Factories that machine and assemble in small batches need someone to carry parts between benches and load them. They want a laser-guided vehicle that drives itself, with an open load deck, a six-axis collaborative arm and a gripper. It works among people on dry, dusty indoor floors, picks from benches 700 to 1,100 mm high and charges itself at existing stations. The customer's fitters must be able to exchange a failed joint drive on site.

| Need | Target or limit |
|---|---|
| Volume | 60 a year |
| Deck | 200 kg; one 600 x 400 mm tote; top at most 350 mm up |
| Arm payload, gripper included | 10 kg |
| Parts gripped | up to 5 kg, 70 to 130 mm wide |
| Reach, shoulder to last wrist axis | at least 1,150 mm |
| Placing | within 1 mm |
| Travel speed | at least 0.8 m/s |
| Running time | 8 h at a mean of 220 W, 48 V |
| Outline, arm stowed | at most 1,500 x 850 mm over everything |
| Mass, unladen | at most 300 kg |
| Floor | changes of slope up to 4° |
| People | ISO 3691-4: detect a lying person, 200 mm high; ISO/TS 15066: at most 140 N on a hand between the jaws |
| Tool interface | ISO 9409-1-50-4-M6 |
| Charging station | two contacts 92 mm above the floor, 63 mm apart, on arms standing 100 mm out from a station 400 mm high, with free room above it |
| Cost | at most €35,000 to build; at most €15,000 of part-specific tooling |

## Design

## What floor, bench and bystander ask

Laden, the vehicle weighs about 270 + 200 = 470 kg. Three cases size it: an emergency stop at 1.2 m/s², the arm held out level with 10 kg, and a 4° crest under the wheels. At 60 a year and €15,000 of tooling, shapes must come from saws, lasers, lathes and simple patterns.

## Where things stand, and what loses

| Choice | Taken | Rejected, and why |
|---|---|---|
| Arm's place | On a cabinet at one end; shoulder 1,022 mm up | On the deck, the shoulder is about 440 mm up, below every bench. A cabinet at mid-length leaves 402 mm of deck each side for a 400 mm tote |
| Drive wheels | On rockers with the front castors | Rigid: a 4° crest needs 490 x tan 2° = 17 mm of movement. Spring-loaded: 400 N per wheel stays 400 N laden, while the stop asks 282 N of grip, a friction coefficient of 0.7 |
| Joint gearing | Strain wave | Planetary with 5' of play moves the wrist 1.9 mm at 1,303 mm |
| Arm | Own joints around bought drives | A closed bought arm doesn't assure joint repair on site |
| Joint caps | Printed | Three moulds for 420 caps a year would take much of the tooling money |

The body is 1,200 x 700 mm. The cabinet takes 395 mm of its length, and the tread plate is 780 x 664 mm. The 25 kg battery hangs 356 mm ahead of the middle, as far forward as the arm stands back. Its 120 cells of 3.2 V and 6 Ah, 15 in series and 8 abreast, stand in two layers of 6 x 10. At 32 x 70 mm and about 145 g each, they take some 195 x 325 x 145 mm of its 206 x 336 x 224 mm, and 17 of its 25 kg.

## Keeping the driven wheels loaded

Each 200 mm wheel sits at mid-length on a 12 mm steel rocker. The pivot is 222 mm ahead of it and the castor another 268 mm on, so the wheel takes 268/490 = 55 % of the pivot's load, cargo included. A 4° crest uses 11 of the 16 mm of travel when empty. Laden, the front castors sink by up to 12.5 mm on their springs, and it uses up to 15 mm. The front castors are sprung; the rear ones are fixed to the frame.

Stopping 470 kg at 1.2 m/s² takes 564 N, or 28 N m a wheel; the gearmotors give 35 N m rated and 100 N m peak. Empty, the wheels carry only about 800 N together (estimated from a centre of gravity 95 mm behind the middle). The same stop then needs a friction coefficient of about 324/800 = 0.4 on the level, and more when driving backward, because weight shifts off the wheels. A ramp of 1.8 m/s² would need 486/800 = 0.6, which dust may deny.

## Six joints in three sizes

Each joint has a frameless motor, a hollow strain wave unit with its own crossed roller bearing, a spring brake and two absolute encoders. Wires run through the hollow shaft.

| Axis | Torque needed, N m | Reducer rated / peak | Motor holds, at 75 % | Brake holds |
|---|---|---|---|---|
| J1 | 100, set by the stopping ramp | 178 / 459 | 342 | 480 |
| J2 | 275 | 178 / 459 | 342 | 480 |
| J3 | 110 | 87 / 204 | 172 | 200 |
| J4 | 23, plus the wrist's weight | 24 / 54 | 37 | 60 |
| J5 | 20, plus the wrist's weight | 24 / 54 | 37 | 60 |
| J6 | 10, with the load 100 mm off axis | 24 / 54 | 37 | 60 |

For J2 the payload gives 10 x 9.81 x 1.303 = 128 N m; the arm's own weight is estimated at 147 more. With the tool pointing outward and the load at the pads, J2 and J3 need up to 12 N m more. J2, J3 and, with the wrist's weight, J4 exceed their life ratings when held level, so their life depends on the duty cycle. For J4 all 10 kg are taken at the jaw pads, 237 mm from its axis.

The upper tube, 100 x 4 mm, sees 275 N m / 27.8 cm³ = 10 MPa away from its holes. J1's output bearing must take the same tilting moment; its rating is taken as 580 N m until the supplier confirms it. Sideways, the vehicle resists 270 x 9.81 x 0.22 = 583 N m with its castors trailed inward, about twice the arm's demand at rest.

## Gripping without crushing a hand

One 20-tooth pinion of module 1 drives two racks, so the jaws centre the part. At 2 N m on a 10 mm radius each jaw gets 100 N. With a friction coefficient of 0.4, the two pads hold 80 N against a 5 kg part's 49 N. A slip clutch, 10 % accurate, limits a squeeze between the jaws to 110 N; set to 2.5 N m, it would allow 138 N. The worm gear locks itself, so a power cut drops nothing. Sheet guards enclose the racks.

## Seeing people and backing onto the charger

Two 270° scanners at opposite corners look through a slit 163 to 185 mm above the floor, under the 200 mm limit. That sets the deck at 290 mm. From 1 m/s, braking at 1.2 m/s² takes 0.42 m plus reaction. The charging contacts lie behind a contact edge 60 mm deep and stand 3 mm proud of the skirt, which leaves at most 57 mm of run-on. Docking must stay at 0.1 m/s, from which 1.2 m/s² takes 4 mm plus reaction; from 0.3 m/s it takes 38 mm.

## Pieces made without dear tooling

| Family | Material | Process and what it asks |
|---|---|---|
| Frames | S235 tube, 40 x 3 | Sawn and welded; closed chassis tubes get vent holes |
| Skins, shelves | 2 mm S235 | Laser cut, bent; open corners |
| Tread plate | 3 mm aluminium 5052 | Embossed on a turret press |
| Joint housings, elbow | A356 | Sand cast from four designs; stock on machined ends |
| Motor housings, flanges | 6061-T6 | Turned; critical bores in one chucking |
| Arm tubes | 6061-T6 | Sawn, bonded in a fixture, dowelled |
| Caps | PA12 | Powder printed, painted |
| Rotor shafts, racks, pinion | C45 | Turned or milled; teeth cut |
| Wear rings | Acetal | Turned |

With 200 kg in one tote, the tread plate spans at most 224 mm between supports and sees about 35 MPa.

Bought parts include reducers, motors, brakes, bearings, wheel drives, castors, scanners, battery and controls.

## Cables, assembly and repair

A 48 V pair and a bus run from board to board inside the arm. The camera's lead and the gripper's supply use an outside conduit with slack loops, since their number changes with the tool. Gutters carry the cables under the deck.

The chassis is welded first. Rockers, battery, skirts and deck follow, then the cabinet frame with its loaded shelves and the hood. The arm is stacked from the foot outward, with radial screws under rubber bands. To exchange a joint, the fitter removes the cap, unplugs the wires, rolls back the bands and undoes the screws. Reaching only a brake needs a puller for the encoder hub.

## Check against the brief

The slipping links asked for below aren't yet in the model that follows, and they hold up its release.

| Target | Verdict |
|---|---|
| 60 a year | Processes chosen for it; shop hours per vehicle to be worked out |
| Deck | Met: 200 kg, 780 x 664 mm, top at 295 mm |
| 10 kg payload | Met for holding; life of J2, J3 and J4 to be worked out from a working cycle's mean torque, then tested |
| Parts | Met in width: jaws open from 63 to 143 mm; grip on oily 5 kg parts to be tested, as it asks a friction coefficient of 49/180 = 0.27; if oil denies that, the pads must carry the part from below |
| Reach | Met: 640 + 545 + 118 = 1,303 mm; on a 1,100 mm bench, tool down, the wrist is 298 mm above the shoulder and J4 still gets 1,147 mm out |
| Placing within 1 mm | To be tested; a camera beside the gripper corrects the parking error. How far the vehicle pitches on its sprung castors as the arm reaches out must be worked out first |
| Speed | Met: 100 rpm on 200 mm wheels gives 1.0 m/s |
| 8 h | Met when new: 48 V x 48 Ah = 2,304 Wh against 1,760. Not shown once 80 % is left: 1,843 Wh spares only 5 % for charge that can't be drawn, so the supplier must state the usable share; 40 Ah would fall to 1,536 Wh |
| Outline | Met: about 1,350 mm with the conduit loop, which hangs some 65 mm past the rear contact edge; 746 mm over the stop buttons |
| Mass | Met by estimate: 270 kg; to be weighed |
| 4° slope changes | Met, but narrowly when laden: up to 15 of 16 mm |
| Dusty floors | To be tested: foam gaskets close the arm's caps and seams, and the cabinet's fans have filters |
| Lying person | Met in scanner height on a flat floor: 174 mm; stopping to be tested. Missed past a 4° crest, where the scan passes 200 mm after 26/tan 4° = 372 mm, short of the braking distance: a lower speed at crests must be worked out and set |
| 140 N between jaws | Missed if one jaw presses alone: 220 N. Squeeze between both to be tested: 110 N calculated |
| Tool and charger interfaces | Met: the charging pads are 92 mm up and 63 mm apart, and the conduit loop passes above the station; the tool flange is 90 mm across where it takes its joint, so a step of the standard's 63 mm, 8 mm high, is turned on its face |
| Joint exchange on site | To be tested |
| Cost and tooling | Not costed; served by printed caps, sand casting and laser-cut sheet. Quotes must be summed against both limits before release |

Besides the scan past a crest, two weak spots remain. Down a 4° slope, an empty emergency stop takes 270 x 9.81 x sin 4° = 185 N more than on the level, which asks a friction coefficient of 509/800 = 0.6 even driving forward, and dust may deny it. So the scanner fields are set from empty stops measured down a dusty 4° slope, driving forward and backward. And if only one jaw meets an obstacle, it can push with the full 220 N, so the risk assessment must cover that case. Each rack must drive its jaw through a slipping link that yields below 140 N. The link's form, its room between rack and carrier and how it keeps its setting have to be worked out. With links set to 125 N and all 10 % accurate, a link holds at least 112 N and the clutch gives each jaw 90 to 110 N, so two gripping jaws don't slip off centre; after a slip, opening onto both end stops centres them again. That leaves 2 x 0.4 x 90 = 72 N of hold against a 5 kg part's 49 N.

design.py (build123d, millimetres) builds the pieces and their assembly, and ends with product, the parts list, where each made piece names the folder of its shop programs. Its other words: bodies: what moves as one, the first standing still; joins: how the copies of a body hold; joints: a tree, each at 0 in the pose drawn; stops: copies that meet at the end of a range; couples: gears, screws, belts and cables; rolls: how it runs on the floor; springs: their two ends; cables: drawn only; order: each copy with the way it comes from, and how far; show: about six seconds of the product at work; along: threaded on before the wire is fixed; carries: the load of its use; yearly: how many are made in a year; spec: the ratings, loads, sizes and flows of such a product; drives: what moves each axis; tools: tool points with their payload; tolerances: datums, sizes and fits that matter, by piece. Part 1 of 5:

FILE: design.py
"""Mobile manipulator: a laser-guided deck vehicle with a control cabinet, a six-axis cobot and a parallel gripper."""

import math
from functools import cache
from types import SimpleNamespace as Sizes

from build123d import *


# ---- Screws: coarse pitch, clearance hole (ISO 273 medium), key size of the cap head
PITCH = {3: 0.5, 4: 0.7, 5: 0.8, 6: 1, 8: 1.25, 10: 1.5, 12: 1.75}
CLEAR = {3: 3.4, 4: 4.5, 5: 5.5, 6: 6.6, 8: 9, 10: 11}
HEAD = {3: 5.5, 4: 7, 5: 8.5, 6: 10, 8: 13, 10: 16}
KEY = {3: 2.5, 4: 3, 5: 4, 6: 5, 8: 6, 10: 8}
RIVET = {4: Sizes(d=6, l=10, plain=4.5), 5: Sizes(d=7, l=12, plain=5)}  # rivet nuts: hole, length as set, and depth to the thread
SUNK_HEAD = 2.24  # head of an ISO 10642 screw, in diameters
WASHER = Sizes(d=9, bore=4.3, t=0.8)  # ISO 7089 M4
LEAD_IN = 0.5

# ---- Vehicle
LENGTH, WIDTH, CORNER = 1200, 700, 25
DECK = 290  # it puts the scanners' plane at 174, under the 200 of a lying person (ISO 3691-4)
SKIN, SEAM_X, SEAM = 2, 550, 1
BAND_LOW, SKIRT_TOP = DECK - 105, DECK - 127
SKIRT_LOW = 35  # floor clearance
HEM, HEM_X = 12, 400  # return flange of the skirt, which ends short of the castors
WAIST_X, WAIST_Y = 515, 304  # upstand behind the scanner slit
NOTCH_Y, NOTCH_TOP = 262, DECK - 67
DECK_T = 4
DECK_WINDOWS = [(-575, -244, 318), (-178, -22, 270), (22, 200, 270), (244, 468, 270)]  # from x, to x, half width
TREAD_X, TREAD_W, TREAD_T = (-198, 582), 664, 3
TREAD_SCREWS = [(x, y) for x in (-146, 184, 413) for y in (-295, 295)]
LOZENGE = Sizes(l=23, w=4, h=1.5, pitch=52, nx=14, ny=11)  # embossed, not rolled in
STOP_XS, STOP_Z, PANEL_HOLE = (-398, 398), DECK - 75, 22.3
CABLE_HOLE = 12

# ---- Chassis
TUBE, TUBE_WALL, TUBE_R, VENT = 40, 3, 4.5, 6
RAIL_Y = WIDTH / 2 - SKIN - TUBE / 2
INNER_X, OUTER_X, POST_Y = 222, 490, 250
END_X = LENGTH / 2 - SKIN - TUBE / 2
UPPER_RAIL_Y = RAIL_Y - 2  # the deck pan drops over it
DECK_SCREW_XS, DECK_SCREW_Y = (-INNER_X, 0, INNER_X, OUTER_X), 160
END_TUBE_L = WIDTH - 2 * CORNER
WHEEL_GAP = 130  # the lower rails end here, so that a drive wheel comes off its shaft once the side skirt is off
RAIL_L = END_X - TUBE / 2 - WHEEL_GAP
RAIL_X = WHEEL_GAP + RAIL_L / 2
CASTOR = Sizes(x=OUTER_X, y=252, d=80, w=32, h=108, plate=(85, 100, 3), holes=(60, 80), trail=32, hub=40, axle=10, t=2.5, race=64, race_h=10)
# The front castors are sprung, 49 N/mm each, so that 2 of warp in floor or frame takes less than a quarter of its load off a drive wheel.
# They are drawn as the empty vehicle rides; full cargo takes 10 of their travel
SPRUNG = Sizes(d=75, hub=34, ahead=16, up=12.5, down=4.5, link=19, stop=20, stud=6, seat=20, spring=Sizes(d=16, bore=8.4, free=51, fitted=44.5, y=25))
SPRUNG.range = [math.degrees(math.asin(way / (SPRUNG.ahead + CASTOR.trail))) for way in (-SPRUNG.down, SPRUNG.up)]
CASTOR_PLATE, CASTOR_PLATE_X = (196, 170, 8), 498
LOWER_Z = CASTOR.h + CASTOR_PLATE[2] + TUBE / 2
UPPER_Z = DECK - DECK_T - TUBE / 2
SKIRT_TAB = Sizes(size=(30, 40, 8), xs=(-170, 170), screw=-5)  # two hang under each lower rail, and the side skirt is screwed to them
SKIRT_TAB.z = LOWER_Z - (TUBE + SKIRT_TAB.size[1]) / 2
SKIRT_SCREW_XS, SKIRT_SCREW_YS = [end * RAIL_X + x for end in (-1, 1) for x in SKIRT_TAB.xs], (-220, 220)
SKIRT_SCREW_Z = SKIRT_TAB.z + SKIRT_TAB.screw
PAD, PAD_BOLTS, FOOT_T = (40, 130, 12), 100, 10
SCANNER = Sizes(x=555, y=311, d=70, head_d=56, low=SKIRT_TOP + 2, neck=BAND_LOW + 5, screws=28)
# Each scanner is levelled by 2 degrees either way: its yoke rolls on the welded plate, and its bracket pitches on the yoke. Each of the two
# has a pivot screw and a clamp screw in a slot. With the band's end off, two screws free scanner, bracket and yoke together
SCANNER_PLATE = (80, 30, 8)
AIM = Sizes(t=4, z=25, high=26, pivot=18, span=42, edge=9, slot=3, face=SCANNER.x - OUTER_X - TUBE / 2 - SCANNER_PLATE[2])
SCANNER_TOP = UPPER_Z - AIM.z
BUMPER = Sizes(l=560, w=24, h=30, z=62, screw_y=200)
# The vehicle docks backward. The charging plate lies behind the skirt, 57 back from the face of the deep rear edge, which so has
# the stroke for the run-on: 10 from the docking speed of 0.1 m/s, 56 from 0.3 m/s
REAR_BUMPER = Sizes(l=560, w=60, h=34, z=53, screw_y=200)
CHARGER = Sizes(l=170, w=16, h=40, z=92, screw_y=75, pad=(126, 30), proud=3)
LIFTING = Sizes(y=275, m=12, deep=24, d=22, play=0.2, collar=32, out=5)  # four bosses take DIN 580 M12 eye bolts, to lift or tow the vehicle

# ---- Wheel drives
WHEEL = Sizes(d=200, w=50, y=270, hub_d=44, tread=15)
GEARBOX = Sizes(side=90, l=95, pilot=80, pilot_l=5, pcd=100, shaft=22, key=6, key_l=40, motor=60, motor_l=120)
# Each swing arm is a rocker with the drive wheel on one end and the front castor on the other. The wheels so carry a third of the
# empty vehicle and more of its cargo, and they keep that share over a 5 degree kink (14 of travel). The rigid rear castors steady the arm
SWING_Y, SWING_T, SWING_HUB, SWING_TRAVEL = 231, 12, 66, 16
SWING_ANGLE = math.degrees(math.asin(SWING_TRAVEL / INNER_X))
PIVOT = Sizes(x=INNER_X, z=75, d=16, l=80, thread=12, bush=18, bush_l=17, collar=24, collar_t=1, boss=30, boss_l=61.5, lug_t=8, eye=28)
CASTOR_SEAT = (*CASTOR.plate[:2], CASTOR_PLATE[2])
BUFFER = Sizes(d=30, t=6)
BUFFER_Z = UPPER_Z - TUBE / 2 - BUFFER.t  # the faces that the arm's two horns meet

# ---- Battery
BATTERY = (206, 336, 224)
BATTERY_X = (INNER_X + OUTER_X) / 2
TRAY = Sizes(t=3, low=46, tongue=(56, 24))
STRAP = Sizes(w=40, foot=21, screw_y=BATTERY[1] / 2 + 13, pad=3, pad_x=60)
STRAP.h = BATTERY[2] + 1.8 * STRAP.pad  # the pad under the strap is squeezed by a fifth
GUTTER = Sizes(w=30, h=26, y=287, low=UPPER_Z - TUBE / 2 - 26)  # three gutters carry the cables under the deck
GUTTER.places = [(0, -GUTTER.y), (10 - INNER_X - TUBE / 2, 0), (0, GUTTER.y)]  # the middle one leaves room for a hand at the battery's plug
BATTERY_PLUG = Sizes(l=70, w=40, h=20, deep=20, barb=0.5, z=GUTTER.low + 7)

# ---- Cabinet
CABINET_X, ROOF, ROOF_R, EAVES = (-595, -200), DECK + 580, 20, DECK + 556
STRIP_X, STRIP_LAP, REAR_R = (-460, -324), 14, 10
STRIP_FOOT, STRIP_SCREW_XS = 30, (-454, -330)  # the hood is screwed down from inside
CABINET_STOP = (-521, DECK + 502)
RELEASE_Z, CHARGE_SOCKET_Z = DECK + 300, DECK + 220  # under the far side's stop button
SEAT_T, SEAT_WINDOW, SEAT_HOLE = 20, (260, 90, 160), 40  # arm seat under the roof
SEAT_FACE = SEAT_T - 1  # under the arm's foot it is faced flat after welding
POST_LOW, POST_TOP = UPPER_Z + TUBE / 2 + PAD[2] + FOOT_T, ROOF - SKIN - SEAT_T
FRAME_X = -(INNER_X + OUTER_X) / 2
SHELF = Sizes(l=304, w=456, h=28, screw=18, pitch=180)  # it slides on two runners, and is screwed to the far posts
SHELF.y = POST_Y - (TUBE + SHELF.w) / 2
RUNNER = Sizes(w=15, t=3, l=OUTER_X - INNER_X + TUBE)
SHELF_ZS = [(POST_LOW + POST_TOP) / 2 + k * SHELF.pitch - SHELF.screw for k in (-1, 0, 1)]
HOOD_SCREW_ZS = [(POST_LOW + POST_TOP) / 2 + k * 200 for k in (-1, 1)]
DOOR = Sizes(w=302, low=DECK + 13, top=DECK + 554, deep=15, gap=2, ajar=22, opens=173, lap=20, hinge_y=312, hinge_zs=(DECK + 100, DECK + 440), lock_y=42, lock_z=DECK + 290)
COVER = Sizes(w=264, y=-138, lap=25, screws=(239, 230))  # beside the door, over the rest of the terminals
LOCK = Sizes(d=16, flats=14, play=0.3)
HINGE = Sizes(d=12, l=30, pin=6, off=8)
DOOR_DOG = Sizes(size=(25, 40, 5), y=250, gap=2)  # it stands under the doorway's top edge, so that the shut door can't be lifted off
SEAL_T, SEAL_W = 3, 14
FAN = Sizes(hole=92, grille=118, screws=104, zs=(DECK + 120, DECK + 410))  # far side
BUTTON_Y, BUTTON_ZS = -290, (DECK + 510, DECK + 422)
ANTENNA_AT, SOUNDER_AT, GLAND_AT, GLAND_HOLE = (-565, 0), (-547, -200), (-462, 162), 32.5
HOME = Sizes(y=-200, z=DECK + 530, d=30, head=4, long=70, tag=(30, 10))  # the switch in the front wall reads a tag on the stowed gripper
# Controls: shelf, y of the middle, depth, width, height, grams; their terminals face the door and the cover
CONTROLS_X, CONTROL_EAR = -460, 12
BACK_ROW = Sizes(x=-340, over=130, units=("DC converter", "Pre-charge unit", "Rescue battery"))  # their leads pass over the front row
CONTROLS = {
    "Arm controller": (0, [-68], 210, 270, 120, 7500,
                       "arm controller, DC-fed 48 V 25 A peak, 24 V logic, with safe stops SS1 and SS2, brake chopper, brake release input, CAN and Ethernet"),
    "Circuit protector": (0, [117], 110, 50, 100, 250, "electronic circuit protector 24 V, eight current-limiting channels of 1 to 4 A"),
    "Drive fuses": (0, [185], 80, 36, 70, 200, "fuse holder 58 V, three ways, with time-lag fuses of 20, 20 and 15 A"),
    "Wheel servo drive": (1, [-182, -113], 130, 44, 110, 800, "servo drive 48 V 30 A peak, CANopen, safe stop SS1 and torque off, encoder output, brake output and release input"),
    "Contactor": (1, [-47, 16, 79], 70, 38, 80, 450, "DC contactor 48 V 100 A, 24 V coil with suppressor, mirror contact"),
    "Fuse block": (1, [163], 90, 80, 60, 800, "fuse block 48 V with isolator, latching main relay, main fuse 80 A and branch fuses"),
    "DC converter": (1, [-32], 130, 50, 100, 900, "DC converter 48 V to 24 V, 240 W"),
    "Pre-charge unit": (1, [43], 80, 45, 70, 220, "pre-charge unit 48 V: resistor 10 Ohm 50 W and relay with 24 V coil and mirror contact"),
    "Rescue battery": (1, [147], 100, 110, 70, 1700, "buffer module 24 V 1.3 Ah, sealed lead battery with charger and 4 A fuse"),
    "Navigation computer": (2, [-128], 150, 150, 60, 1800, "fanless navigation computer 24 V 30 W with inertial unit"),
    "Safety controller": (2, [29], 110, 112, 76, 800, "modular safety controller 24 V, two channels, 32 inputs, 2 encoder inputs, 16 outputs, 2 relay outputs of 6 A"),
    "Wireless unit": (2, [156], 100, 92, 52, 500, "wireless client and five-port Ethernet switch 24 V 8 W, with power over Ethernet"),
}

# ---- Arm
ARM_X, UPPER_ARM, FOREARM = FRAME_X, 640, 545
TURN, LEAN, DROOP = 12, 11, 17.5
FOOT = Sizes(h=69, floor=16, pcd=124, dowel=8, slot=10, gap=2)
UPPER_TUBE, FORE_TUBE = Sizes(d=100, wall=4, pin_angle=0), Sizes(d=82, wall=3, pin_angle=180)
COLLAR_T, PLUG_L = 2, 36
# A link is bonded in a fixture that holds both spigots to length, in line and clocked. The sawn tube butts on the first flange only,
# and glue fills the end gap at the second. A short land, turned to suit the tube's bore, centres each plug in its glue
BOND = Sizes(glue=0.2, end_gap=0.5, land=5, land_play=0.12)
# Dowels clock every link: one through each end of a tube into its plug, on the far side, and one in each spigot,
# which enters a slot in the socket's mouth under the seam band
ARM_DOWEL = Sizes(d=4, l=8, deep=5, z=5, slot_w=4.06, slot_l=8)
ARM_DOWEL.through = 6.6  # reamed this deep, its hole runs through the small output flange's thin rim
EGG_FULLNESS, CAP_LAP, CAP_WALL, CAP_SCREW_ANGLES, CAP_SEAT, BOSS_D = 2.35, 2, 2.4, (42, 132, 228, 318), 3, 9.6
VENT_SLOTS, VENT_W, VENT_LOW, VENT_DEEP = 8, 4, 0.45, 0.42  # the last two in heights of the cap
MEMBRANE = Sizes(l=48, w=7, t=0.3, lap=2)  # behind the slots, it passes air but no dust or drips
# A lip pilots each cap in its housing and bottoms there, which sets the squeeze of its foam gasket. At each turning seam
# a ring of the same foam presses the wear ring against the next link
GASKET = Sizes(t=2, fitted=1.4, inset=1.2, step=20, hole=3.2)
CAP_PILOT = Sizes(wall=2, deep=2, play=0.25)
BAND_GRIP, DOWEL_PRESS, SLIP = 2.5, 0.02, 0.09
BAND_T, WEAR_T, WEAR_PLAY, HUB_H, RIM_DEEP = 2.5, 1.5, 0.25, 4, 10
BOARD_T, STUD = 1.6, 6
POST_ANGLES = (60, 180, 300)

# A joint's own frame: z is its output, z = 0 the reducer's seat, and its neck points to +x, "drop" below the seat.
# All sockets lie flat on the face toward the cap, so that plugs and wires stay under 12 high. Each is the middle of its mouth, the way
# it faces, the pitch of its wires, and how far its plug stands out. The thickest plug of each size passes the cable tube
LARGE_BOARD = Sizes(name="Large", d=100, flat=42, hole=20, pcd=87, scale=1.35, sockets={
    "motor": (41, 0, 0, 5.08, 0), "tube power": (-24, 0, 0, 5, 13), "neck power": (-2, -19, 0, 5, 13), "wrist power": (-4, 19, 270, 2.5, 7),
    "tube bus": (5, 16, 270, 0, 2), "neck bus": (8, -31, 0, 0, 2), "encoder": (-12, -36, 270, 0, 2), "brake": (-33, -19, 180, 0, 2)})
SMALL_BOARD = Sizes(name="Small", d=75, flat=30, hole=14, pcd=62, scale=1, sockets={
    "motor": (29, 0, 0, 3.5, 0), "tube power": (-15, 0, 0, 2.5, 7), "neck power": (-1, -13, 0, 2.5, 7),
    "tube bus": (0, 11, 270, 0, 2), "neck bus": (4, -21.5, 0, 0, 2), "encoder": (-10, -24.5, 270, 0, 2), "brake": (-24, -14, 180, 0, 2)})
WIRE_H, SIGNAL_LEAD = 3.6, 1.8
PEG = Sizes(d=1.7, pitch=2.5, back=3.25)  # of the small power sockets
NOTCH = Sizes(w=6, ahead=8)  # the encoder's and the brake's leads come up through notches in the board's edge
LARGE = Sizes(
    name="Large", d=160, wall=5, seam=18, drop=68, neck=114, rear=152, fore=94, aft=86, rim=140, flange=11, slope=5, blend=4, cap=30, vents=True,
    spigot=144, socket=18, band=18, radial=Sizes(m=6, n=12, l=16, z=9, deep=13.5), dowel_seat=ARM_DOWEL.deep, speed=120, wire=3.2, lead=2.8,
    gear=Sizes(size=32, od=147, ft=11, pcd=132, m=5, body=115, depth=32.5, face=25, l=65.5, bore=36, shaft=44, out_d=97, out_pcd=84, out_n=16,
               in_d=54, in_pcd=45, in_m=4, series="high-torque", ratio=120, rated=178, peak=459, grams=(2380, 830, 390)),
    motor=Sizes(od=100, stack=25, end=6, gap_d=75, bore=62, slots=24, torque=3.8, rpm=2600, grams=(680, 270)),
    can=Sizes(d=121, flange=4, lead_r=43.5, lead_hole=4.2), bearing=Sizes(name=6805, d=25, od=37, w=7), shaft=Sizes(bore=20, hub=26, flats=23.5, spigot=23),
    brake=Sizes(od=72, h=18, pcd=62, torque=4, screw=25, grams=(400, 60)), ring=Sizes(od=48, h=4, seat=30, nose=30),
    tube=Sizes(d=18, wall=1.5, bearing=Sizes(name=6803, d=17, od=26, w=5)),
    posts=(25, 30), board=LARGE_BOARD, screws=Sizes(gear=25, out=16, grip=9, rotor=30), pass_x=64)
MEDIUM = Sizes(
    name="Medium", d=128, wall=4.5, seam=15, drop=58, neck=90, rear=122, fore=74, aft=68, rim=110, flange=8.5, slope=4, blend=4, cap=18, vents=True,
    spigot=112, socket=15, band=15, radial=Sizes(m=5, n=12, l=16, z=8, deep=13), dowel_seat=ARM_DOWEL.deep, speed=120, wire=2.6, lead=2.4,
    gear=Sizes(size=25, od=115, ft=9, pcd=102, m=4, body=90, depth=27.5, face=21, l=55.5, bore=29, shaft=35, out_d=76, out_pcd=66, out_n=16,
               in_d=42, in_pcd=35.5, in_m=3, series="high-torque", ratio=100, rated=87, peak=204, grams=(1030, 380, 190)),
    motor=Sizes(od=85, stack=23, end=5.5, gap_d=63, bore=51, slots=18, torque=2.3, rpm=2400, grams=(500, 190)),
    can=Sizes(d=95, flange=3.5, lead_r=38.6, lead_hole=3.6), bearing=LARGE.bearing, shaft=LARGE.shaft,
    brake=Sizes(od=72, h=18, pcd=62, torque=2, screw=25, grams=(330, 60)), ring=LARGE.ring, tube=LARGE.tube,
    posts=(25, 10), board=LARGE_BOARD, screws=Sizes(gear=20, out=12, grip=6.5, rotor=30), pass_x=51)
SMALL = Sizes(
    name="Small", d=94, wall=4, seam=12, drop=42, neck=64, rear=88, fore=50, aft=48, rim=78, flange=7, slope=3, blend=3, cap=17, vents=False,
    spigot=80, socket=13, band=15, radial=Sizes(m=4, n=8, l=12, z=9, deep=10), dowel_seat=ARM_DOWEL.through, speed=180, wire=2, lead=1.6,
    gear=Sizes(size=17, od=84, ft=7, pcd=74, m=3, body=64, depth=28.5, face=20, l=56.5, bore=19, shaft=24, out_d=54, out_pcd=46, out_n=12,
               in_d=32, in_pcd=25.5, in_m=3, series="standard", ratio=100, rated=24, peak=54, grams=(510, 180, 110)),
    motor=Sizes(od=60, stack=10, end=4.5, gap_d=43, bore=33, slots=18, torque=0.5, rpm=4000, grams=(140, 54)),
    can=Sizes(d=68, flange=3, lead_r=26.4, lead_hole=2.8), bearing=LARGE.tube.bearing, shaft=Sizes(bore=14, hub=12, flats=16.2, spigot=16),
    brake=Sizes(od=48, h=11, pcd=40, torque=0.6, screw=16, grams=(105, 18)), ring=Sizes(od=31, h=3, seat=25, nose=23),
    tube=Sizes(d=13, wall=1.5, bearing=Sizes(name=6801, d=12, od=21, w=5)),
    posts=(18, 8), board=SMALL_BOARD, screws=Sizes(gear=16, out=8, grip=4, rotor=16), pass_x=35.8)
# Level, with 10 kg on the flange, gripper included, the arm asks 275 N m of J2 and 110 of J3; with the gripper on top, 305 and 132.
# Their reducers are rated for life at 2000 rpm, and allow a mean of 281 and 140; their motors hold 342 and 172 without end, at 75 %.
# A cycle of picking asks a root mean square of 157 and 62, which is under the rated torques
GEAR_SCREWS, ROTOR_SCREWS, STATOR_RIM, AIR_GAP = 12, 6, 1.5, 0.6
READ_GAP, RING_SLEEVE, TUBE_SEAT, HUB_L, HUB_SEAT, HUB_PRESS = 0.5, 1.25, 1.6, 10.5, 4.5, 0.03
SENSOR = Sizes(side=5, h=1, screen=(9, 7, 0.5))
# Shims, chosen from 0.1 to 2 with a feeler gauge, set each reading gap to 0.5: three under the reader's standoffs, one under the output ring
SHIM_T, RING_GLUE = 1, 0.05
for j in (LARGE, MEDIUM, SMALL):  # levels along the axis
    j.lip = j.seam - WEAR_T - GASKET.fitted
    j.top = j.seam + j.socket
    j.seat = j.d - 7  # under the seam band
    j.input = j.gear.face + 1 - j.gear.l
    j.stack = j.input - 3
    j.floor = j.stack - j.motor.stack - j.motor.end - 1.5
    j.back = j.floor - j.bearing.w - 1.5
    j.reader = j.back - SHIM_T - j.posts[0]
    j.hub_end = j.reader + SENSOR.h + READ_GAP
    j.shaft_end = j.hub_end + HUB_L - HUB_SEAT
    j.tube_end = j.reader - BOARD_T - SENSOR.h - READ_GAP - j.ring.h
    j.board_z = j.reader - BOARD_T - j.posts[1]
LEAD_ANGLE, LEAD_PITCH = 22, 11  # each motor's three leads leave its cup by three holes
ELBOW_NOSE, ELBOW_FRONT = 20, 36
TOOL_FLANGE = Sizes(d=90, h=44, face=63, step=8, room=30, pcd=50, recess=31.5, recess_h=6, pin=6, tap=10, socket_z=23, hole=12)  # ISO 9409-1-50-4-M6

# ---- Conduit and its clamps
CONDUIT = 26
CLAMP = Sizes(w=12, t=5.5, ear=10, hole=13, tip=21, gap=6, root=5.5)
LINER = Sizes(t=2, w=22, stretch=0.4, fitted=1.5)  # a rubber sleeve under each clamp, which stands out on both sides
HOLDER = Sizes(od=42, bore=28, w=22, reach=32)
UPPER_CLAMPS, FORE_CLAMPS = (212, 443), (163, 358)
# The conduit's free loops, as points and headings: from the roof, then from the elbow and the flange along the arm, across it and up
BASE_LOOP = [((-560, 138, 86), (-10, -2, 0)), ((-690, 80, 45), (-5, -6, -5)), ((-712, -25, -6), (2, -10, -1)), ((-635, -112, 32), (8, -3, 5)),
             ((-511, -160, 122), (8, -2, 7)), ((-415, -195, 260), (4, -2, 9))]
ELBOW_LOOP = [((-150, -80, -70), (-1, 10, 0)), ((-130, 5, -135), (4, 4, -8)), ((-60, 75, -165), (8, 5, 2)), ((0, 105, -70), (3, 0, 10)), ((70, 55, 40), (7, -6, 3))]
WRIST_LOOP = [((-110, 200, 150), (7, 6, -3)), ((20, 215, 115), (10, -1, 0)), ((122, 135, 128), (3, -10, 0)), ((108, 35, 100), (-4, -7, -6))]

# ---- Tool: z = 0 is the flange's face
TOOL_PLATE = Sizes(x=(-119, 55), w=140, t=8)
TOOL_POSTS, TOOL_POST_L = (94, 120), 40
GRIPPER_PLATE = (110, 150, 10)
GRIPPER_TOP = -TOOL_PLATE.t - TOOL_POST_L
GRIPPER_LOW = GRIPPER_TOP - GRIPPER_PLATE[2]
GUIDE = Sizes(x=34, w=12, h=8, pitch=25, holes=6, top=13, gap=3, block=(27, 34.7), screws=(20, 15))  # miniature rail 12
JAW = Sizes(y=42.5, l=96, w=34, t=9, pad=1, screw_xs=(-34, 0, 34), tap=10)
# Two sheet halves shut in racks, carriages and carriers. Their floors pass through a window in each finger, whose two necks run in slots under 6 wide
GUARD = Sizes(t=1.5, end=84, floor=-26, slot=5.5, play=0.6, seam=0.5, screw_ys=(12, 45))
FINGER = Sizes(x=(-115, GRIPPER_PLATE[0] / 2 - GUARD.play), h=51, t=8, pad=(90, 26, 3))
END_STOP = Sizes(h=20, t=4, screws=60)
MODULE, PINION_TEETH, BACKLASH, GEAR_W = 1, 20, 0.1, 8
PINION = Sizes(hub=17, hub_l=10, bore=8, hole=24, key=2, key_l=14, key_z=-13)
RACK = Sizes(back=9, y=(-28.3, 57), gaps=(-8, 18), relief=29, hole_x=5.2, screw_ys=(39.5, 46.5), dowel=3, dowel_ys=(33, 53))
GRIP_MOTOR = Sizes(box=(44, 46, 30), can_d=28, can_l=46, screws=(32, 32), release=4, clutch=(16, 6))
CAMERA = Sizes(z=-42, body=(40, 50, 29), lens_d=32, lens_l=81, screw_y=20.5, plate=(58, 54, 8))
TOOL_BOX = Sizes(x=-80, size=(44, 60, 26), screw_y=20)
TOOL_GLAND = Sizes(x=78, y=-14, t=3, r=24, screws=((41, -46), (50, -46)))

UP = (Align.CENTER, Align.CENTER, Align.MIN)
DOWN = (Align.CENTER, Align.CENTER, Align.MAX)
FLIP = Rot(180, 0, 0)
X, Y, Z = Vector(1, 0, 0), Vector(0, 1, 0), Vector(0, 0, 1)


# ======== Features and sections that many pieces share

def frame(origin, z_dir, x_dir=None):
    return Location(Plane(origin=origin, x_dir=x_dir, z_dir=z_dir))


def circle_of(pcd, count, z=0.0, start=0.0):
    return [Rot(0, 0, start + 360 * k / count) * Pos(pcd / 2, 0, z) for k in range(count)]


def grid_of(dx, dy, z=0.0):
    return [Pos(a * dx / 2, b * dy / 2, z) for a in (-1, 1) for b in (-1, 1)]


def radial_places(j, d, z):
    """The ring of radial screws of a joint of that size, on diameter d; each place's z points outward."""
    return [place * Rot(0, 90, 0) for place in circle_of(d, j.radial.n, z, 180 / j.radial.n)]


def drilled(d, deep):
    Cylinder(d / 2, deep, align=DOWN, mode=Mode.SUBTRACT)


def tapped(m, deep):
    """A blind thread, with the core hole running on under it."""
    drilled(m, deep)
    drilled(m - PITCH[m], deep + 2 * PITCH[m] + 0.2)


def reamed(d, deep):
    """A blind seat for a dowel, with the drilled hole running on under it."""
    drilled(d, deep)
    drilled(round(d - 0.2, 1), deep + 0.6)


def countersunk(m, deep, sink=0.0):
    top, r = SUNK_HEAD * m / 2 + sink, CLEAR[m] / 2
    add(turned((0, 0.5), (top + 0.5, 0.5), (r, r - top), (r, -deep), (0, -deep)), mode=Mode.SUBTRACT)


def half_section(*corners):
    """A section to revolve about z. A corner is (r, z), with a third size for a chamfer, or a negative one for a radius."""
    points = []
    for k, corner in enumerate(corners):
        here = Vector(corner[:2])
        if len(corner) > 2 and corner[2] > 0:
            points += [here + (Vector(corners[i % len(corners)][:2]) - here).normalized() * corner[2] for i in (k - 1, k + 1)]
        else:
            points.append(here)
    with BuildSketch(Plane.XZ) as section:
        Polygon(*points, align=None)
        for corner in corners:
            if len(corner) > 2 and corner[2] < 0:
                fillet(section.vertices().sort_by_distance(corner[:2])[0], -corner[2])
    return section.sketch


def turned(*corners):
    with BuildPart() as piece:
        revolve(half_section(*corners), Axis.Z)
    return piece.part


def ring(od, bore, length):
    with BuildPart() as piece:
        Cylinder(od / 2, length, align=UP)
        Hole(bore / 2)
    return piece.part


def folded(plane, t, radius, *corners):
    """The section of a sheet with square bends: corners lie on its middle line, and radius is the inside one."""
    middle = [Vector(corner) for corner in corners]
    lefts = [Z.cross(b - a).normalized() * t / 2 for a, b in zip(middle, middle[1:])]
    shifts = [lefts[0], *(a + b for a, b in zip(lefts, lefts[1:])), lefts[-1]]
    with BuildSketch(plane) as section:
        Polygon(*[p - s for p, s in zip(middle, shifts)], *[p + s for p, s in zip(middle, shifts)][::-1], align=None)
        for p, s, before, after in zip(middle[1:], shifts[1:], lefts, lefts[1:]):
            inward = s if before.cross(after).Z > 0 else -s
            fillet(section.vertices().sort_by_distance(p - inward)[0], radius + t)
            fillet(section.vertices().sort_by_distance(p + inward)[0], radius)
    return section.sketch


def pan(length, width, height, t=SKIN):
    """A sheet with four flanges turned up and open corners; its underside lies on z = 0."""
    with BuildPart() as sheet:
        for plane, span, across in ((Plane.XZ, length, width), (Plane.YZ, width, length)):
            side = (span - t) / 2
            extrude(folded(plane, t, t, (-side, height), (-side, t / 2), (side, t / 2), (side, height)), amount=across / 2 - 2.5 * t, both=True)
    return sheet.part


def box_tube(length):
    """Square tube along x, about its middle."""
    with BuildPart() as tube:
        with BuildSketch(Plane.YZ):
            RectangleRounded(TUBE, TUBE, TUBE_R)
            RectangleRounded(TUBE - 2 * TUBE_WALL, TUBE - 2 * TUBE_WALL, TUBE_R - TUBE_WALL, mode=Mode.SUBTRACT)
        extrude(amount=length / 2, both=True)
    return tube.part


def slab(length, width, t, radius, x=0.0, y=0.0):
    """A plate with round corners that stands on z = 0."""
    with BuildPart() as plate:
        with BuildSketch():
            with Locations((x, y)):
                RectangleRounded(length, width, radius)
        extrude(amount=t)
    return plate.part


# ======== The arm's castings, caps and joint pieces

def egg_radius(j, angle, full=1.0):
    """A housing's outline grows from round at the output (full = 0) to an egg under the cap (full = 1)."""
    c, s = math.cos(math.radians(angle)), math.sin(math.radians(angle))
    reach = j.d / 2 + full * ((j.fore if c > 0 else j.aft) - j.d / 2)
    n = 2 if c > 0 else 2 + full * (EGG_FULLNESS - 2)
    return (abs(c / reach) ** n + abs(2 * s / j.d) ** n) ** (-1 / n)


def egg(j, z, grow=0.0, full=None):
    if full is None:
        full = (j.lip - z) / (j.lip + j.rear)
    points = [(Rot(0, 0, a) * Pos(egg_radius(j, a, full) + grow, 0, z)).position for a in range(180, 540, 10)]
    return Face(Wire([Edge.make_spline(points, periodic=True, parameters=list(range(len(points) + 1)))]))


def round_face(j, z, d):
    return egg(j, z, (d - j.d) / 2, 0)


def cap_screws(j, z):
    return [Rot(0, 0, a) * Pos(egg_radius(j, a) - 4.6, 0, z) for a in CAP_SCREW_ANGLES]


def neck_socket(j):
    """The mouth of a housing's neck; z points into it."""
    return frame((j.neck, 0, -j.drop), -X, Z)


def elbow_socket():
    return frame((0, 0, ELBOW_FRONT), -Z, X)


def cut_socket(j, mouth, outside):
    """Bore, band seat, countersunk ring of screws and dowel's slot that take a spigot of that joint size."""
    r = j.spigot / 2
    with Locations(mouth):
        add(turned((0, -1), (r + LEAD_IN + 1, -1), (r, LEAD_IN), (r, j.socket), (0, j.socket)), mode=Mode.SUBTRACT)
        add(turned((j.seat / 2, -1), (outside / 2, -1), (outside / 2, j.band), (j.seat / 2, j.band)), mode=Mode.SUBTRACT)
        with Locations(*radial_places(j, j.seat, j.radial.z)):
            countersunk(j.radial.m, (j.seat - j.spigot) / 2 + 1, 0.4)
        with Locations((r - 1, 0, 0)):
            Box(j.seat / 2 - r + 2, ARM_DOWEL.slot_w, ARM_DOWEL.slot_l, align=(Align.MIN, Align.CENTER, Align.MIN), mode=Mode.SUBTRACT)


def spigot_dowel(j):
    """On a spigot whose shoulder is z = 0; the place's z points outward."""
    return frame(((j.spigot - SLIP) / 2, 0, ARM_DOWEL.z), X, Z)


def tube_dowel(tube, z, d):
    """On diameter d of a tube or its plug."""
    return Rot(0, 0, tube.pin_angle) * frame((d / 2, 0, z), X, Z)


def lead_holes(j, z):
    return [Rot(0, 0, k * LEAD_PITCH - LEAD_ANGLE) * Pos(j.can.lead_r, 0, z) for k in (-1, 0, 1)]


@cache
def housing_body(name, nose=False, stock=8):
    """The outside of a joint casting, with stock on its three ends."""
    j = SIZES[name]
    with BuildPart() as body:
        loft([egg(j, ELBOW_NOSE + 2 if nose else j.lip + stock), egg(j, -j.rear - stock)], ruled=True)
        with BuildSketch(Plane.YZ):
            with Locations((0, -j.drop)):
                Circle(j.d / 2 - 2)
        extrude(amount=j.neck + stock)
        saddle = [e for e in body.edges() if e.geom_type == GeomType.BSPLINE and e.bounding_box().min.X > 0 and e.bounding_box().size.Z > 1]
        fillet(saddle, j.blend)
        if nose:
            r, tip = j.d / 2, SMALL.d / 2 - 1
            revolve(half_section((r + 1, j.lip - 1), (tip, ELBOW_NOSE), (tip, ELBOW_FRONT), (j.d, ELBOW_FRONT), (j.d, j.lip - 1)), Axis.Z, mode=Mode.SUBTRACT)
            revolve(half_section((0, j.lip - 1), (tip, j.lip - 1), (tip, ELBOW_FRONT + stock), (0, ELBOW_FRONT + stock)), Axis.Z)
    return body.part


@cache
def housing_room(name, nose=False, past=10):
    """What the sand core leaves: the barrel's room, the rear mouth, and the neck with its oval window."""
    j = SIZES[name]
    if nose:
        front, throat, under, wall_z = ELBOW_FRONT, SMALL.spigot - 4, ELBOW_NOSE - 2, j.lip - 3
    else:
        under = -j.can.flange - j.flange
        front, throat, wall_z = j.lip, j.can.d - 5, under - j.slope
    rim = -j.rear + RIM_DEEP
    window = j.drop - j.can.flange - j.flange - j.slope - 1.5
    neck_r = j.spigot / 2 - 2
    with BuildPart() as room:
        loft([round_face(j, under, throat - 2), egg(j, wall_z, -j.wall), egg(j, rim + 3, -j.wall), round_face(j, rim, j.rim - 2)], ruled=True)
        fillet([e for e in room.edges() if e.is_closed and rim + 1 < e.center().Z < under - 1], j.blend - 1)
        with Locations((0, 0, rim + 2)):
            Cylinder(j.rim / 2, RIM_DEEP + 2 + past, align=DOWN)
        with Locations((0, 0, wall_z)):
            Cylinder(throat / 2, front + past - wall_z, align=UP)
        with BuildSketch(Plane.YZ.offset(10), Plane.YZ.offset(j.fore - j.wall + 2.5)):
            with Locations((0, -j.drop)):
                Ellipse(neck_r - 3, window)
        with BuildSketch(Plane.YZ.offset(j.fore - j.wall + 5.5), Plane.YZ.offset(j.neck + past)):
            with Locations((0, -j.drop)):
                Circle(neck_r)
        loft(ruled=True)
        fillet([e for e in room.edges().filter_by(GeomType.CIRCLE) if abs(e.center().X - (j.fore - j.wall + 5.5)) < 0.01], j.blend - 1)
    return room.part


def housing_shell(j, nose=False):
    front = ELBOW_FRONT if nose else j.lip
    with BuildPart() as shell:
        add(housing_body(j.name, nose))
        with Locations((j.neck, 0, front)):
            Box(3 * j.d, 2 * j.d, front + j.rear, align=(Align.MAX, Align.CENTER, Align.MAX), mode=Mode.INTERSECT)
        add(housing_room(j.name, nose), mode=Mode.SUBTRACT)
        cut_socket(j, neck_socket(j), j.d + 20)
        with Locations(*[place * FLIP for place in cap_screws(j, -j.rear)]):
            tapped(3, 6.8)
        with Locations(Pos(0, 0, -j.rear) * FLIP):
            drilled(j.rim + 2 * CAP_PILOT.wall, CAP_PILOT.deep)
    return shell.part


def joint_housing(j):
    well, pilot = j.gear.od / 2 + 0.5, j.can.d / 2
    with BuildPart() as housing:
        add(housing_shell(j))
        revolve(half_section((0, j.lip), (well + LEAD_IN, j.lip), (well, j.lip - LEAD_IN), (well, -j.can.flange), (pilot, -j.can.flange, LEAD_IN),
                             (pilot, -j.drop / 2), (0, -j.drop / 2)), Axis.Z, mode=Mode.SUBTRACT)
        with Locations(*circle_of(j.gear.pcd, GEAR_SCREWS, -j.can.flange, 180 / GEAR_SCREWS)):
            tapped(j.gear.m, j.screws.gear - j.gear.ft - j.can.flange + 1)
    return housing.part


def make_elbow_housing():
    with BuildPart() as elbow:
        add(housing_shell(MEDIUM, nose=True))
        cut_socket(SMALL, elbow_socket(), SMALL.d + 10)
    return elbow.part


def cap_body(j, wall=0.0):
    """The cap's outside, or with a wall its room: upright at the rim, then a round shoulder to a flat crown."""
    rows = [(0, 0), (0.25, 0.015), (0.5, 0.05), (0.7, 0.1), (0.85, 0.18), (0.95, 0.29), (1, 0.45)]
    with BuildPart() as body:
        loft([egg(j, high * (j.cap - wall + bool(wall)) - bool(wall), CAP_LAP - wall - inset * j.cap, 1) for high, inset in rows])
    return body.part


def vent_back(j):
    """The lower inner edge of a cap's slots."""
    return Pos(VENT_DEEP * j.cap - j.aft, 0, VENT_LOW * j.cap)


def membrane_place(j):
    """On the wall behind the slots; z points into the cap."""
    return vent_back(j) * frame((CAP_WALL, 0, MEMBRANE.w / 2 - MEMBRANE.lap), X, Y)


def joint_cap(j):
    mouth, lip, slot = j.rim / 2, CAP_PILOT.deep + GASKET.fitted, VENT_W * j.d / LARGE.d
    pilot, behind = mouth + CAP_PILOT.wall - CAP_PILOT.play, (Align.MAX, Align.CENTER, Align.MIN)
    with BuildPart() as room:
        add(cap_body(j, CAP_WALL))
        with Locations(*cap_screws(j, -2)):  # screw bosses
            add(slab(2 * BOSS_D, BOSS_D, j.cap + 4, BOSS_D / 2 - 0.4, x=BOSS_D / 2), mode=Mode.SUBTRACT)
        split(bisect_by=Plane.XY.offset(CAP_WALL))  # the land for the gasket
        if j.vents:
            with Locations(vent_back(j) * Pos(CAP_WALL, 0, -CAP_WALL)):
                Box(j.cap, j.d, j.cap, align=behind, mode=Mode.SUBTRACT)
    with BuildPart() as cap:
        add(cap_body(j))
        add(room.part, mode=Mode.SUBTRACT)
        revolve(half_section((0, 0), (pilot, 0), (pilot, -lip, LEAD_IN), (0, -lip)), Axis.Z)
        with Locations((0, 0, CAP_WALL)):
            drilled(j.rim, CAP_WALL + lip)
        with Locations(*cap_screws(j, CAP_SEAT)):
            drilled(CLEAR[3], CAP_SEAT + 1)
            Cylinder(3.3, j.cap, align=UP, mode=Mode.SUBTRACT)
        if j.vents:
            with Locations(vent_back(j)):
                with GridLocations(0, 2.4 * slot, 1, VENT_SLOTS):
                    Box(j.cap, slot, j.cap, align=behind, mode=Mode.SUBTRACT)
            with Locations(membrane_place(j)):
                Box(MEMBRANE.l - 2 * MEMBRANE.lap, MEMBRANE.w - 2 * MEMBRANE.lap, CAP_WALL, align=DOWN, mode=Mode.SUBTRACT)
    return cap.part


def cap_gasket(j):
    """Arcs follow the housing's outline, and the foam runs all round each screw."""
    on_egg = lambda angle: (X * (egg_radius(j, angle) - GASKET.inset)).rotate(Axis.Z, angle)
    with BuildPart() as gasket:
        with BuildSketch():
            with BuildLine():
                for angle in range(0, 360, GASKET.step):
                    ThreePointArc(*[on_egg(angle + share * GASKET.step) for share in (0, 0.5, 1)])
            make_face()
            Circle(j.rim / 2 + CAP_PILOT.wall, mode=Mode.SUBTRACT)
            with Locations(*cap_screws(j, 0)):
                Circle(GASKET.hole / 2, mode=Mode.SUBTRACT)
        extrude(amount=GASKET.t)
    return gasket.part


def motor_housing(j):
    """Reducer pilot, stator bore and bearing seat in one cup, so that all three run true."""
    g, m, b = j.gear, j.motor, j.bearing
    pilot, waist = (j.can.d - SLIP) / 2, min(m.od + 8, j.can.d - 0.6) / 2
    step, shoulder, bore = -g.depth - 0.5, j.stack - m.stack, m.od / 2 + 0.025
    with BuildPart() as can:
        revolve(half_section(
            (g.body / 2, 0, LEAD_IN), (g.od / 2 - 0.2, 0, 0.3), (g.od / 2 - 0.2, -j.can.flange, 0.3), (pilot, -j.can.flange), (pilot, step - 3),
            (waist, step - 4 - pilot + waist), (waist, j.back, LEAD_IN), (b.od / 2 - 1.5, j.back), (b.od / 2 - 1.5, j.back + 1.2), (b.od / 2 + 0.015, j.back + 1.2), (b.od / 2 + 0.015, j.floor, 0.3),
            (m.od / 2 - STATOR_RIM, j.floor), (m.od / 2 - STATOR_RIM, shoulder), (bore, shoulder), (bore, step, LEAD_IN), (g.body / 2, step)), Axis.Z)
        with Locations(*circle_of(g.pcd, GEAR_SCREWS, 0, 180 / GEAR_SCREWS)):
            drilled(CLEAR[g.m], j.can.flange)
        with Locations(*[place * FLIP for place in circle_of(j.brake.pcd, 3, j.back, 120)]):
            drilled(3, j.floor - j.back)
        with Locations(*[place * FLIP for place in circle_of(j.board.pcd, 3, j.back, POST_ANGLES[0])]):
            if j.board.pcd + 3 < m.od - 2 * STATOR_RIM:
                drilled(3, j.floor - j.back)
            else:
                tapped(3, STUD + 0.6)
        with Locations(*lead_holes(j, j.floor)):
            drilled(j.can.lead_hole, j.floor - j.back)
    return can.part


def rotor_shaft(j):
    g, b = j.gear, j.bearing
    hub, seat, spigot, step = j.motor.bore / 2 - 0.02, b.d / 2 + 0.005, j.shaft.spigot / 2, j.hub_end + HUB_L
    with BuildPart() as shaft:
        revolve(half_section(
            (g.in_d / 2 + 0.01, j.input + 3, 0.3), (hub + 2, j.input + 3, 0.3), (hub + 2, j.input - 1), (hub, j.input - 1), (hub, j.input - j.shaft.hub, LEAD_IN),
            (b.d / 2 + 1.2, j.input - j.shaft.hub), (b.d / 2 + 1.2, j.floor), (seat, j.floor), (seat, j.back + 0.5), (b.d / 2 - 0.03, j.back), (b.d / 2 - 0.03, step),
            (spigot, step), (spigot, j.shaft_end, 0.3), (j.shaft.bore / 2, j.shaft_end), (j.shaft.bore / 2, j.input, 0.3), (g.in_d / 2 + 0.01, j.input)), Axis.Z)
        with Locations(*circle_of(g.in_pcd, ROTOR_SCREWS, j.input)):
            drilled(CLEAR[g.in_m], j.shaft.hub)
        with Locations((0, 0, j.back)):  # two flats drive the brake's hub, and run on past it so that the disc floats between its plates
            with GridLocations(j.shaft.flats + 4, 0, 2, 1):
                Box(4, b.d, j.posts[0], align=DOWN, mode=Mode.SUBTRACT)
    return shaft.part


def output_flange(j):
    """Screwed to the reducer's output; the next link's neck slides over its rim."""
    g, rim, tube = j.gear, (j.spigot - SLIP) / 2, (j.tube.bearing.d - HUB_PRESS) / 2
    with BuildPart() as flange:
        revolve(half_section(
            (g.body / 2 + 1, j.seam, 0.3), (rim, j.seam, 0.3), (rim, j.top, 0.8), (tube + 3, j.top), (tube + 3, j.top + HUB_H, 0.5), (tube, j.top + HUB_H, 0.3),
            (tube, g.face + TUBE_SEAT), (g.shaft / 2 + 1, g.face + TUBE_SEAT), (g.shaft / 2 + 1, g.face), (g.out_d / 2 + 0.01, g.face), (g.out_d / 2 + 0.01, g.face - 2, 0.3),
            (g.body / 2 + 1, g.face - 2)), Axis.Z)
        with Locations(*circle_of(g.out_pcd, g.out_n, j.top)):
            drilled(CLEAR[g.m], j.top - g.face)
            drilled(HEAD[g.m] + 1, j.top - g.face - j.screws.grip)
        with Locations(*radial_places(j, 2 * rim, j.seam + j.radial.z)):
            tapped(j.radial.m, j.radial.deep)
        with Locations(Pos(0, 0, j.seam) * spigot_dowel(j)):
            reamed(ARM_DOWEL.d - DOWEL_PRESS, j.dowel_seat)
    return flange.part


def cable_tube(j):
    """It turns with the output and carries the absolute encoder's ring. One shoulder stops in the output flange, the other holds the bearing."""
    t, top = j.tube, j.top + HUB_H
    r, end, bore, front, rear = t.d / 2, t.bearing.d / 2 + 0.005, t.d / 2 - t.wall, j.gear.face + TUBE_SEAT, j.hub_end + t.bearing.w
    seat = (t.bearing.d - RING_GLUE) / 2  # the bearing passes the ring's seat without touching it
    return turned((bore, top, 0.3), (end, top, 0.3), (end, front), (r, front), (r, rear), (end, rear), (end, j.hub_end + LEAD_IN), (seat, j.hub_end),
                  (seat, j.tube_end, 0.3), (bore, j.tube_end, 0.3))


def encoder_hub(j):
    """Pressed on the rotor shaft's end, up to its shoulder. The cable tube's bearing floats inside, and the motor's ring is bonded outside; z = 0 faces the reader."""
    r, b = j.ring, j.tube.bearing
    bore, race, seat, collar, floor = (j.shaft.spigot - HUB_PRESS) / 2, b.od / 2 + 0.01, (r.seat - RING_GLUE) / 2, b.w + 0.5, HUB_L - HUB_SEAT
    return turned((race, 0, 0.3), (seat, 0, 0.3), (seat, r.h), (seat + 1.5, r.h), (seat + 1.5, collar), (r.nose / 2, collar), (r.nose / 2, HUB_L, 0.3),
                  (bore, HUB_L, 0.2), (bore, floor), (race, floor))


def wear_ring(j):
    """A face seal: its leg slides in the reducer's well, and the foam under it keeps it from turning."""
    leg, low = j.gear.od / 2 + 0.5 - WEAR_PLAY, -GASKET.fitted - WEAR_T
    return turned((leg - WEAR_T, WEAR_T), (j.d / 2 - 1, WEAR_T), (j.d / 2 - 1, 0), (leg, 0), (leg, low, 0.3), (leg - WEAR_T, low))


def seam_gasket(j):
    return ring(j.d - 2, j.gear.od + 1, GASKET.t)


def seam_band(j):
    """Its bore is under size, so that it grips."""
    return ring(j.seat + 2 * BAND_T, j.seat - BAND_GRIP, j.band)


def socket_place(b, name):
    """On the board, with x out of the socket's mouth."""
    x, y, way = b.sockets[name][:3]
    return Location((x, y, 0), way)


def board_notches(b):
    return [socket_place(b, name) * Pos(NOTCH.ahead, 0, 0) for name in ("encoder", "brake")]


def driver_board(b):
    with BuildPart() as board:
        with BuildSketch():
            Circle(b.d / 2)
            with Locations((b.flat, 0)):  # the leads pass this flat
                Rectangle(b.d, b.d, align=(Align.MIN, Align.CENTER), mode=Mode.SUBTRACT)
            Circle(b.hole / 2, mode=Mode.SUBTRACT)
            with PolarLocations(b.pcd / 2, 3, POST_ANGLES[0]):
                Circle(1.6, mode=Mode.SUBTRACT)
            with Locations(*[place * Pos(NOTCH.w, 0, 0) for place in board_notches(b)]):
                SlotCenterToCenter(2 * NOTCH.w, NOTCH.w, mode=Mode.SUBTRACT)
            with Locations(*[socket_place(b, name) * Pos(-PEG.back, 0, 0) for name, socket in b.sockets.items() if socket[3] == PEG.pitch]):
                with GridLocations(0, PEG.pitch, 1, 2):
                    Circle(PEG.d / 2, mode=Mode.SUBTRACT)
        extrude(amount=BOARD_T)
    return board.part


def tube_flange(j, tube):
    """Its spigot (z > 0) enters a neck; its plug is bonded and dowelled into the arm's tube."""
    rim, plug, flare = (j.spigot - SLIP) / 2, tube.d / 2 - tube.wall - BOND.glue, tube_flare(j, tube)
    butt, top, land = -COLLAR_T - flare - 1, j.socket - 0.5, (tube.d - BOND.land_play) / 2 - tube.wall
    wide, narrow = j.spigot / 2 - j.radial.deep - 6, plug - 3.5
    inside = [(narrow, butt - PLUG_L, LEAD_IN), (narrow, 2 if wide > narrow else -COLLAR_T - 2), (wide, 2 if wide > narrow else -COLLAR_T - 2), (wide, top, LEAD_IN)]
    with BuildPart() as flange:
        revolve(half_section(
            (rim, top, 0.8), (rim, 0), (j.d / 2 - 2, 0, 0.3), (j.d / 2 - 2, -COLLAR_T, 0.3), (tube.d / 2, -COLLAR_T, -flare), (tube.d / 2, butt),
            (land, butt), (land, butt - BOND.land), (plug, butt - BOND.land - LEAD_IN), (plug, butt - PLUG_L, 0.8), *inside), Axis.Z)
        with Locations(*radial_places(j, 2 * rim, j.radial.z)):
            tapped(j.radial.m, j.radial.deep)
        with Locations(spigot_dowel(j), tube_dowel(tube, butt - PLUG_L / 2, 2 * plug)):
            reamed(ARM_DOWEL.d - DOWEL_PRESS, ARM_DOWEL.deep)
    return flange.part


def tube_dowels(tube):
    """Each hole is drilled and reamed through tube and plug together, once the glue has set."""
    return [tube_dowel(tube, z, tube.d) for z in (PLUG_L / 2, tube.l + BOND.end_gap - PLUG_L / 2)]


def arm_tube(tube):
    with BuildPart() as piece:
        add(ring(tube.d, tube.d - 2 * tube.wall, tube.l))
        with Locations(*tube_dowels(tube)):
            drilled(ARM_DOWEL.d - DOWEL_PRESS, tube.wall + 1)
    return piece.part


def tube_flare(j, tube):
    return min(8, (j.d - tube.d) / 2 - 3)


def tube_butt(j, tube):
    """From a neck's mouth to the end of the tube."""
    return COLLAR_T + tube_flare(j, tube) + 1


UPPER_TUBE.l = UPPER_ARM - LARGE.neck - MEDIUM.neck - tube_butt(LARGE, UPPER_TUBE) - tube_butt(MEDIUM, UPPER_TUBE) - BOND.end_gap
FORE_TUBE.l = FOREARM - MEDIUM.drop - ELBOW_FRONT - SMALL.neck - 2 * tube_butt(SMALL, FORE_TUBE) - BOND.end_gap
SIZES = {j.name: j for j in (LARGE, MEDIUM, SMALL)}


def make_large_joint_housing():
    return joint_housing(LARGE)


def make_medium_joint_housing():
    return joint_housing(MEDIUM)


def make_small_joint_housing():
    return joint_housing(SMALL)


def make_large_cap():
    return joint_cap(LARGE)


def make_medium_cap():
    return joint_cap(MEDIUM)


def make_small_cap():
    return joint_cap(SMALL)


def make_large_cap_gasket():
    return cap_gasket(LARGE)


def make_medium_cap_gasket():
    return cap_gasket(MEDIUM)


def make_small_cap_gasket():
    return cap_gasket(SMALL)


def make_large_motor_housing():
    return motor_housing(LARGE)


def make_medium_motor_housing():
    return motor_housing(MEDIUM)


def make_small_motor_housing():
    return motor_housing(SMALL)


def make_large_rotor_shaft():
    return rotor_shaft(LARGE)


def make_medium_rotor_shaft():
    return rotor_shaft(MEDIUM)


def make_small_rotor_shaft():
    return rotor_shaft(SMALL)


def make_large_output_flange():
    return output_flange(LARGE)


def make_medium_output_flange():
    return output_flange(MEDIUM)


def make_small_output_flange():
    return output_flange(SMALL)

def make_large_cable_tube():
    return cable_tube(LARGE)


def make_medium_cable_tube():
    return cable_tube(MEDIUM)


def make_small_cable_tube():
    return cable_tube(SMALL)


def make_large_encoder_hub():
    return encoder_hub(LARGE)


def make_small_encoder_hub():
    return encoder_hub(SMALL)


def make_large_wear_ring():
    return wear_ring(LARGE)


def make_medium_wear_ring():
    return wear_ring(MEDIUM)


def make_small_wear_ring():
    return wear_ring(SMALL)


def make_large_seam_gasket():
    return seam_gasket(LARGE)


def make_medium_seam_gasket():
    return seam_gasket(MEDIUM)


def make_small_seam_gasket():
    return seam_gasket(SMALL)


def make_large_seam_band():
    return seam_band(LARGE)


def make_medium_seam_band():
    return seam_band(MEDIUM)


def make_small_seam_band():
    return seam_band(SMALL)


def make_large_driver_board():
    return driver_board(LARGE_BOARD)


def make_small_driver_board():
    return driver_board(SMALL_BOARD)


def make_large_tube_flange():
    return tube_flange(LARGE, UPPER_TUBE)


def make_medium_tube_flange():
    return tube_flange(MEDIUM, UPPER_TUBE)


def make_small_tube_flange():
    return tube_flange(SMALL, FORE_TUBE)


def make_upper_arm_tube():
    return arm_tube(UPPER_TUBE)


def make_forearm_tube():
    return arm_tube(FORE_TUBE)


def make_arm_foot():
    j = LARGE
    with BuildPart() as foot:
        revolve(half_section((SEAT_HOLE / 2, 0, 1), (j.d / 2, 0, LEAD_IN), (j.d / 2, FOOT.h), (j.spigot / 2 - 2, FOOT.h), (j.spigot / 2 - 2, FOOT.floor), (SEAT_HOLE / 2, FOOT.floor, 1)), Axis.Z)
        cut_socket(j, Pos(0, 0, FOOT.h) * FLIP, j.d + 10)
        with Locations(*circle_of(FOOT.pcd, 4, FOOT.floor, 45)):  # bolted from inside the cabinet
            drilled(10, FOOT.floor)
        with BuildSketch():  # one dowel locates the foot, the other only clocks it
            with Locations((FOOT.pcd / 2, 0)):
                Circle(FOOT.dowel / 2 + 0.01)
            with Locations((-FOOT.pcd / 2, 0)):
                SlotOverall(FOOT.slot, FOOT.dowel + 0.1)
        extrude(amount=FOOT.floor, mode=Mode.SUBTRACT)
    return foot.part


def make_tool_flange():
    """ISO 9409-1-50-4-M6. The mouth lies on z = 0 and the tool's face at z = h."""
    j, t = SMALL, TOOL_FLANGE
    with BuildPart() as flange:
        revolve(half_section((j.spigot / 2 - 2, 0), (t.d / 2, 0), (t.d / 2, t.h - t.step, 2), (t.face / 2, t.h - t.step), (t.face / 2, t.h, LEAD_IN), (t.recess / 2, t.h, LEAD_IN), (t.recess / 2, t.h - t.recess_h),
                             (t.hole / 2, t.h - t.recess_h), (t.hole / 2, t.room), (j.spigot / 2 - 2, t.room)), Axis.Z)
        cut_socket(j, Location(), t.d + 10)
        with Locations(*circle_of(t.pcd, 4, t.h, 45)):
            tapped(6, TOOL_FLANGE.tap)
        with Locations((t.pcd / 2, 0, t.h)):
            drilled(t.pin, 8)
            drilled(t.pin - 0.2, 8.6)
        with Locations(tool_socket()):
            drilled(8, 8)
    return flange.part


def tool_socket():
    return frame((0, TOOL_FLANGE.d / 2, TOOL_FLANGE.socket_z), Y, Z)


def clamp_half(tube, threaded):
    """Half a band clamp about z, on the +y side; one half of each pair has the threads."""
    r = tube.d / 2
    with BuildPart() as half:
        with BuildSketch():
            Circle(r + CLAMP.t)
            Rectangle(2 * (r + CLAMP.tip), CLAMP.gap + 2 * CLAMP.ear)
            fillet([v for v in vertices() if abs(v.X) < r + CLAMP.t], CLAMP.root)
            Circle(r + LINER.fitted, mode=Mode.SUBTRACT)
            with Locations((0, CLAMP.gap / 2)):
                Rectangle(4 * r, 4 * r, align=(Align.CENTER, Align.MAX), mode=Mode.SUBTRACT)
        extrude(amount=CLAMP.w / 2, both=True)
        with Locations(*clamp_screws(tube)):
            drilled(5 if threaded else CLEAR[5], CLAMP.ear)
    return half.part


def clamp_screws(tube):
    return [frame((side * (tube.d / 2 + CLAMP.hole), CLAMP.gap / 2 + CLAMP.ear, 0), Y, X) for side in (1, -1)]


def clamp_liner(tube):
    bore = tube.d - LINER.stretch
    return ring(bore + 2 * LINER.t, bore, LINER.w)


def make_upper_arm_clamp_liner():
    return clamp_liner(UPPER_TUBE)


def make_forearm_clamp_liner():
    return clamp_liner(FORE_TUBE)


def make_upper_arm_clamp_cap():
    return clamp_half(UPPER_TUBE, False)


def make_upper_arm_clamp_saddle():
    return clamp_half(UPPER_TUBE, True)


def make_forearm_clamp_cap():
    return clamp_half(FORE_TUBE, False)


def make_forearm_clamp_saddle():
    return clamp_half(FORE_TUBE, True)


def make_conduit_holder():
    """A ring about z, with a tongue toward -x that goes between a clamp's ears."""
    with BuildPart() as holder:
        Cylinder(HOLDER.od / 2, HOLDER.w)
        fillet(holder.edges().filter_by(GeomType.CIRCLE), 2)
        Box(HOLDER.reach + 7, CLAMP.gap, CLAMP.w, align=(Align.MAX, Align.CENTER, Align.CENTER))
        Hole(HOLDER.bore / 2)
        chamfer(holder.edges().filter_by(GeomType.CIRCLE).filter_by(lambda e: abs(e.radius - HOLDER.bore / 2) < 0.01), 2)
        with Locations(frame((-HOLDER.reach, CLAMP.gap / 2, 0), Y, X)):
            drilled(CLEAR[5], CLAMP.gap)
    return holder.part


# ======== The tool

def make_tool_plate():
    t = TOOL_PLATE
    with BuildPart() as plate:
        add(slab(t.x[1] - t.x[0], t.w, t.t, 6, x=sum(t.x) / 2).moved(Pos(0, 0, -t.t)))
        drilled(TOOL_FLANGE.recess, t.t)
        with Locations((TOOL_FLANGE.pcd / 2, 0)):
            drilled(TOOL_FLANGE.pin - DOWEL_PRESS, t.t)
        for m, places in ((6, circle_of(TOOL_FLANGE.pcd, 4, 0, 45)), (5, grid_of(*TOOL_POSTS)), (4, camera_plate_screws() + tool_box_screws())):
            with Locations(*places):
                drilled(CLEAR[m], t.t)
        with Locations(*gland_plate_screws()):
            drilled(4, t.t)
    return plate.part


def camera_plate_screws():
    return [Pos(TOOL_PLATE.x[0] + CAMERA.plate[2] / 2 + 1, side * 18, 0) for side in (-1, 1)]


def tool_box_screws():
    return [Pos(TOOL_BOX.x, side * TOOL_BOX.screw_y, 0) for side in (-1, 1)]


def gland_plate_screws():
    return [Pos(*at) for at in TOOL_GLAND.screws]


def make_centring_ring():
    """Pressed into the tool plate; it slips into the flange's recess."""
    r, t, top = TOOL_FLANGE.recess / 2, TOOL_PLATE.t, TOOL_PLATE.t + TOOL_FLANGE.recess_h - 1
    return turned((10, 0), (r + 0.045, 0, LEAD_IN), (r + 0.045, t - 1), (r - 0.015, t - 0.5), (r - 0.015, top, LEAD_IN), (10, top))


def make_gland_plate():
    """It lies on the tool plate beside the flange, and holds the conduit's end."""
    g, (foot_x, foot_y) = TOOL_GLAND, TOOL_GLAND.screws[0]
    corners = [((foot_x - 8, foot_y - 8), 4), ((g.x - 8, foot_y - 8), 20), ((g.x + g.r, g.y - 16), 20), ((g.x + g.r, g.y + g.r), 20),
               ((g.x - g.r, g.y + g.r), 20), ((g.x - g.r, g.y - 2), 6), ((foot_x - 8, foot_y + 8), 4)]
    with BuildPart() as plate:
        with BuildSketch() as outline:
            Polygon(*[at for at, _ in corners], align=None)
            for at, radius in corners:
                fillet(outline.vertices().sort_by_distance(at)[0], radius)
            with Locations((g.x, g.y)):
                Circle(GLAND_HOLE / 2, mode=Mode.SUBTRACT)
            with Locations(*g.screws):
                Circle(CLEAR[4] / 2, mode=Mode.SUBTRACT)
        extrude(amount=g.t)
    return plate.part


def make_camera_plate():
    """It hangs from the tool plate's edge; z = 0 is the face that the camera seats on, and +x points up."""
    high, wide, t = CAMERA.plate
    lens = CAMERA.z + TOOL_PLATE.t
    with BuildPart() as plate:
        Box(high, wide, t, align=(Align.MAX, Align.CENTER, Align.MIN))
        fillet(plate.edges().filter_by(Axis.Z).group_by(Axis.X)[0], 6)
        with Locations((lens, 0, t)):
            drilled(CAMERA.lens_d + 1, t)
            with Locations((0, -CAMERA.screw_y), (0, CAMERA.screw_y)):
                drilled(CLEAR[3], t)
        with Locations(*[frame((0, p.position.Y, t / 2), X) for p in camera_plate_screws()]):
            tapped(4, 9)
    return plate.part


def rail_screws():
    return [Pos(0, (k - (GUIDE.holes - 1) / 2) * GUIDE.pitch, 0) for k in range(GUIDE.holes)]


def end_stop_screws():
    return [frame((side * END_STOP.screws / 4, GRIPPER_PLATE[1] / 2, GRIPPER_PLATE[2] / 2), Y, X) for side in (-1, 1)]


def guard_screws(out=0.0):
    """Those of the half on the +y side."""
    return [frame((side * (GRIPPER_PLATE[0] / 2 + out), y, GRIPPER_PLATE[2] / 2), side * X) for side in (-1, 1) for y in GUARD.screw_ys]
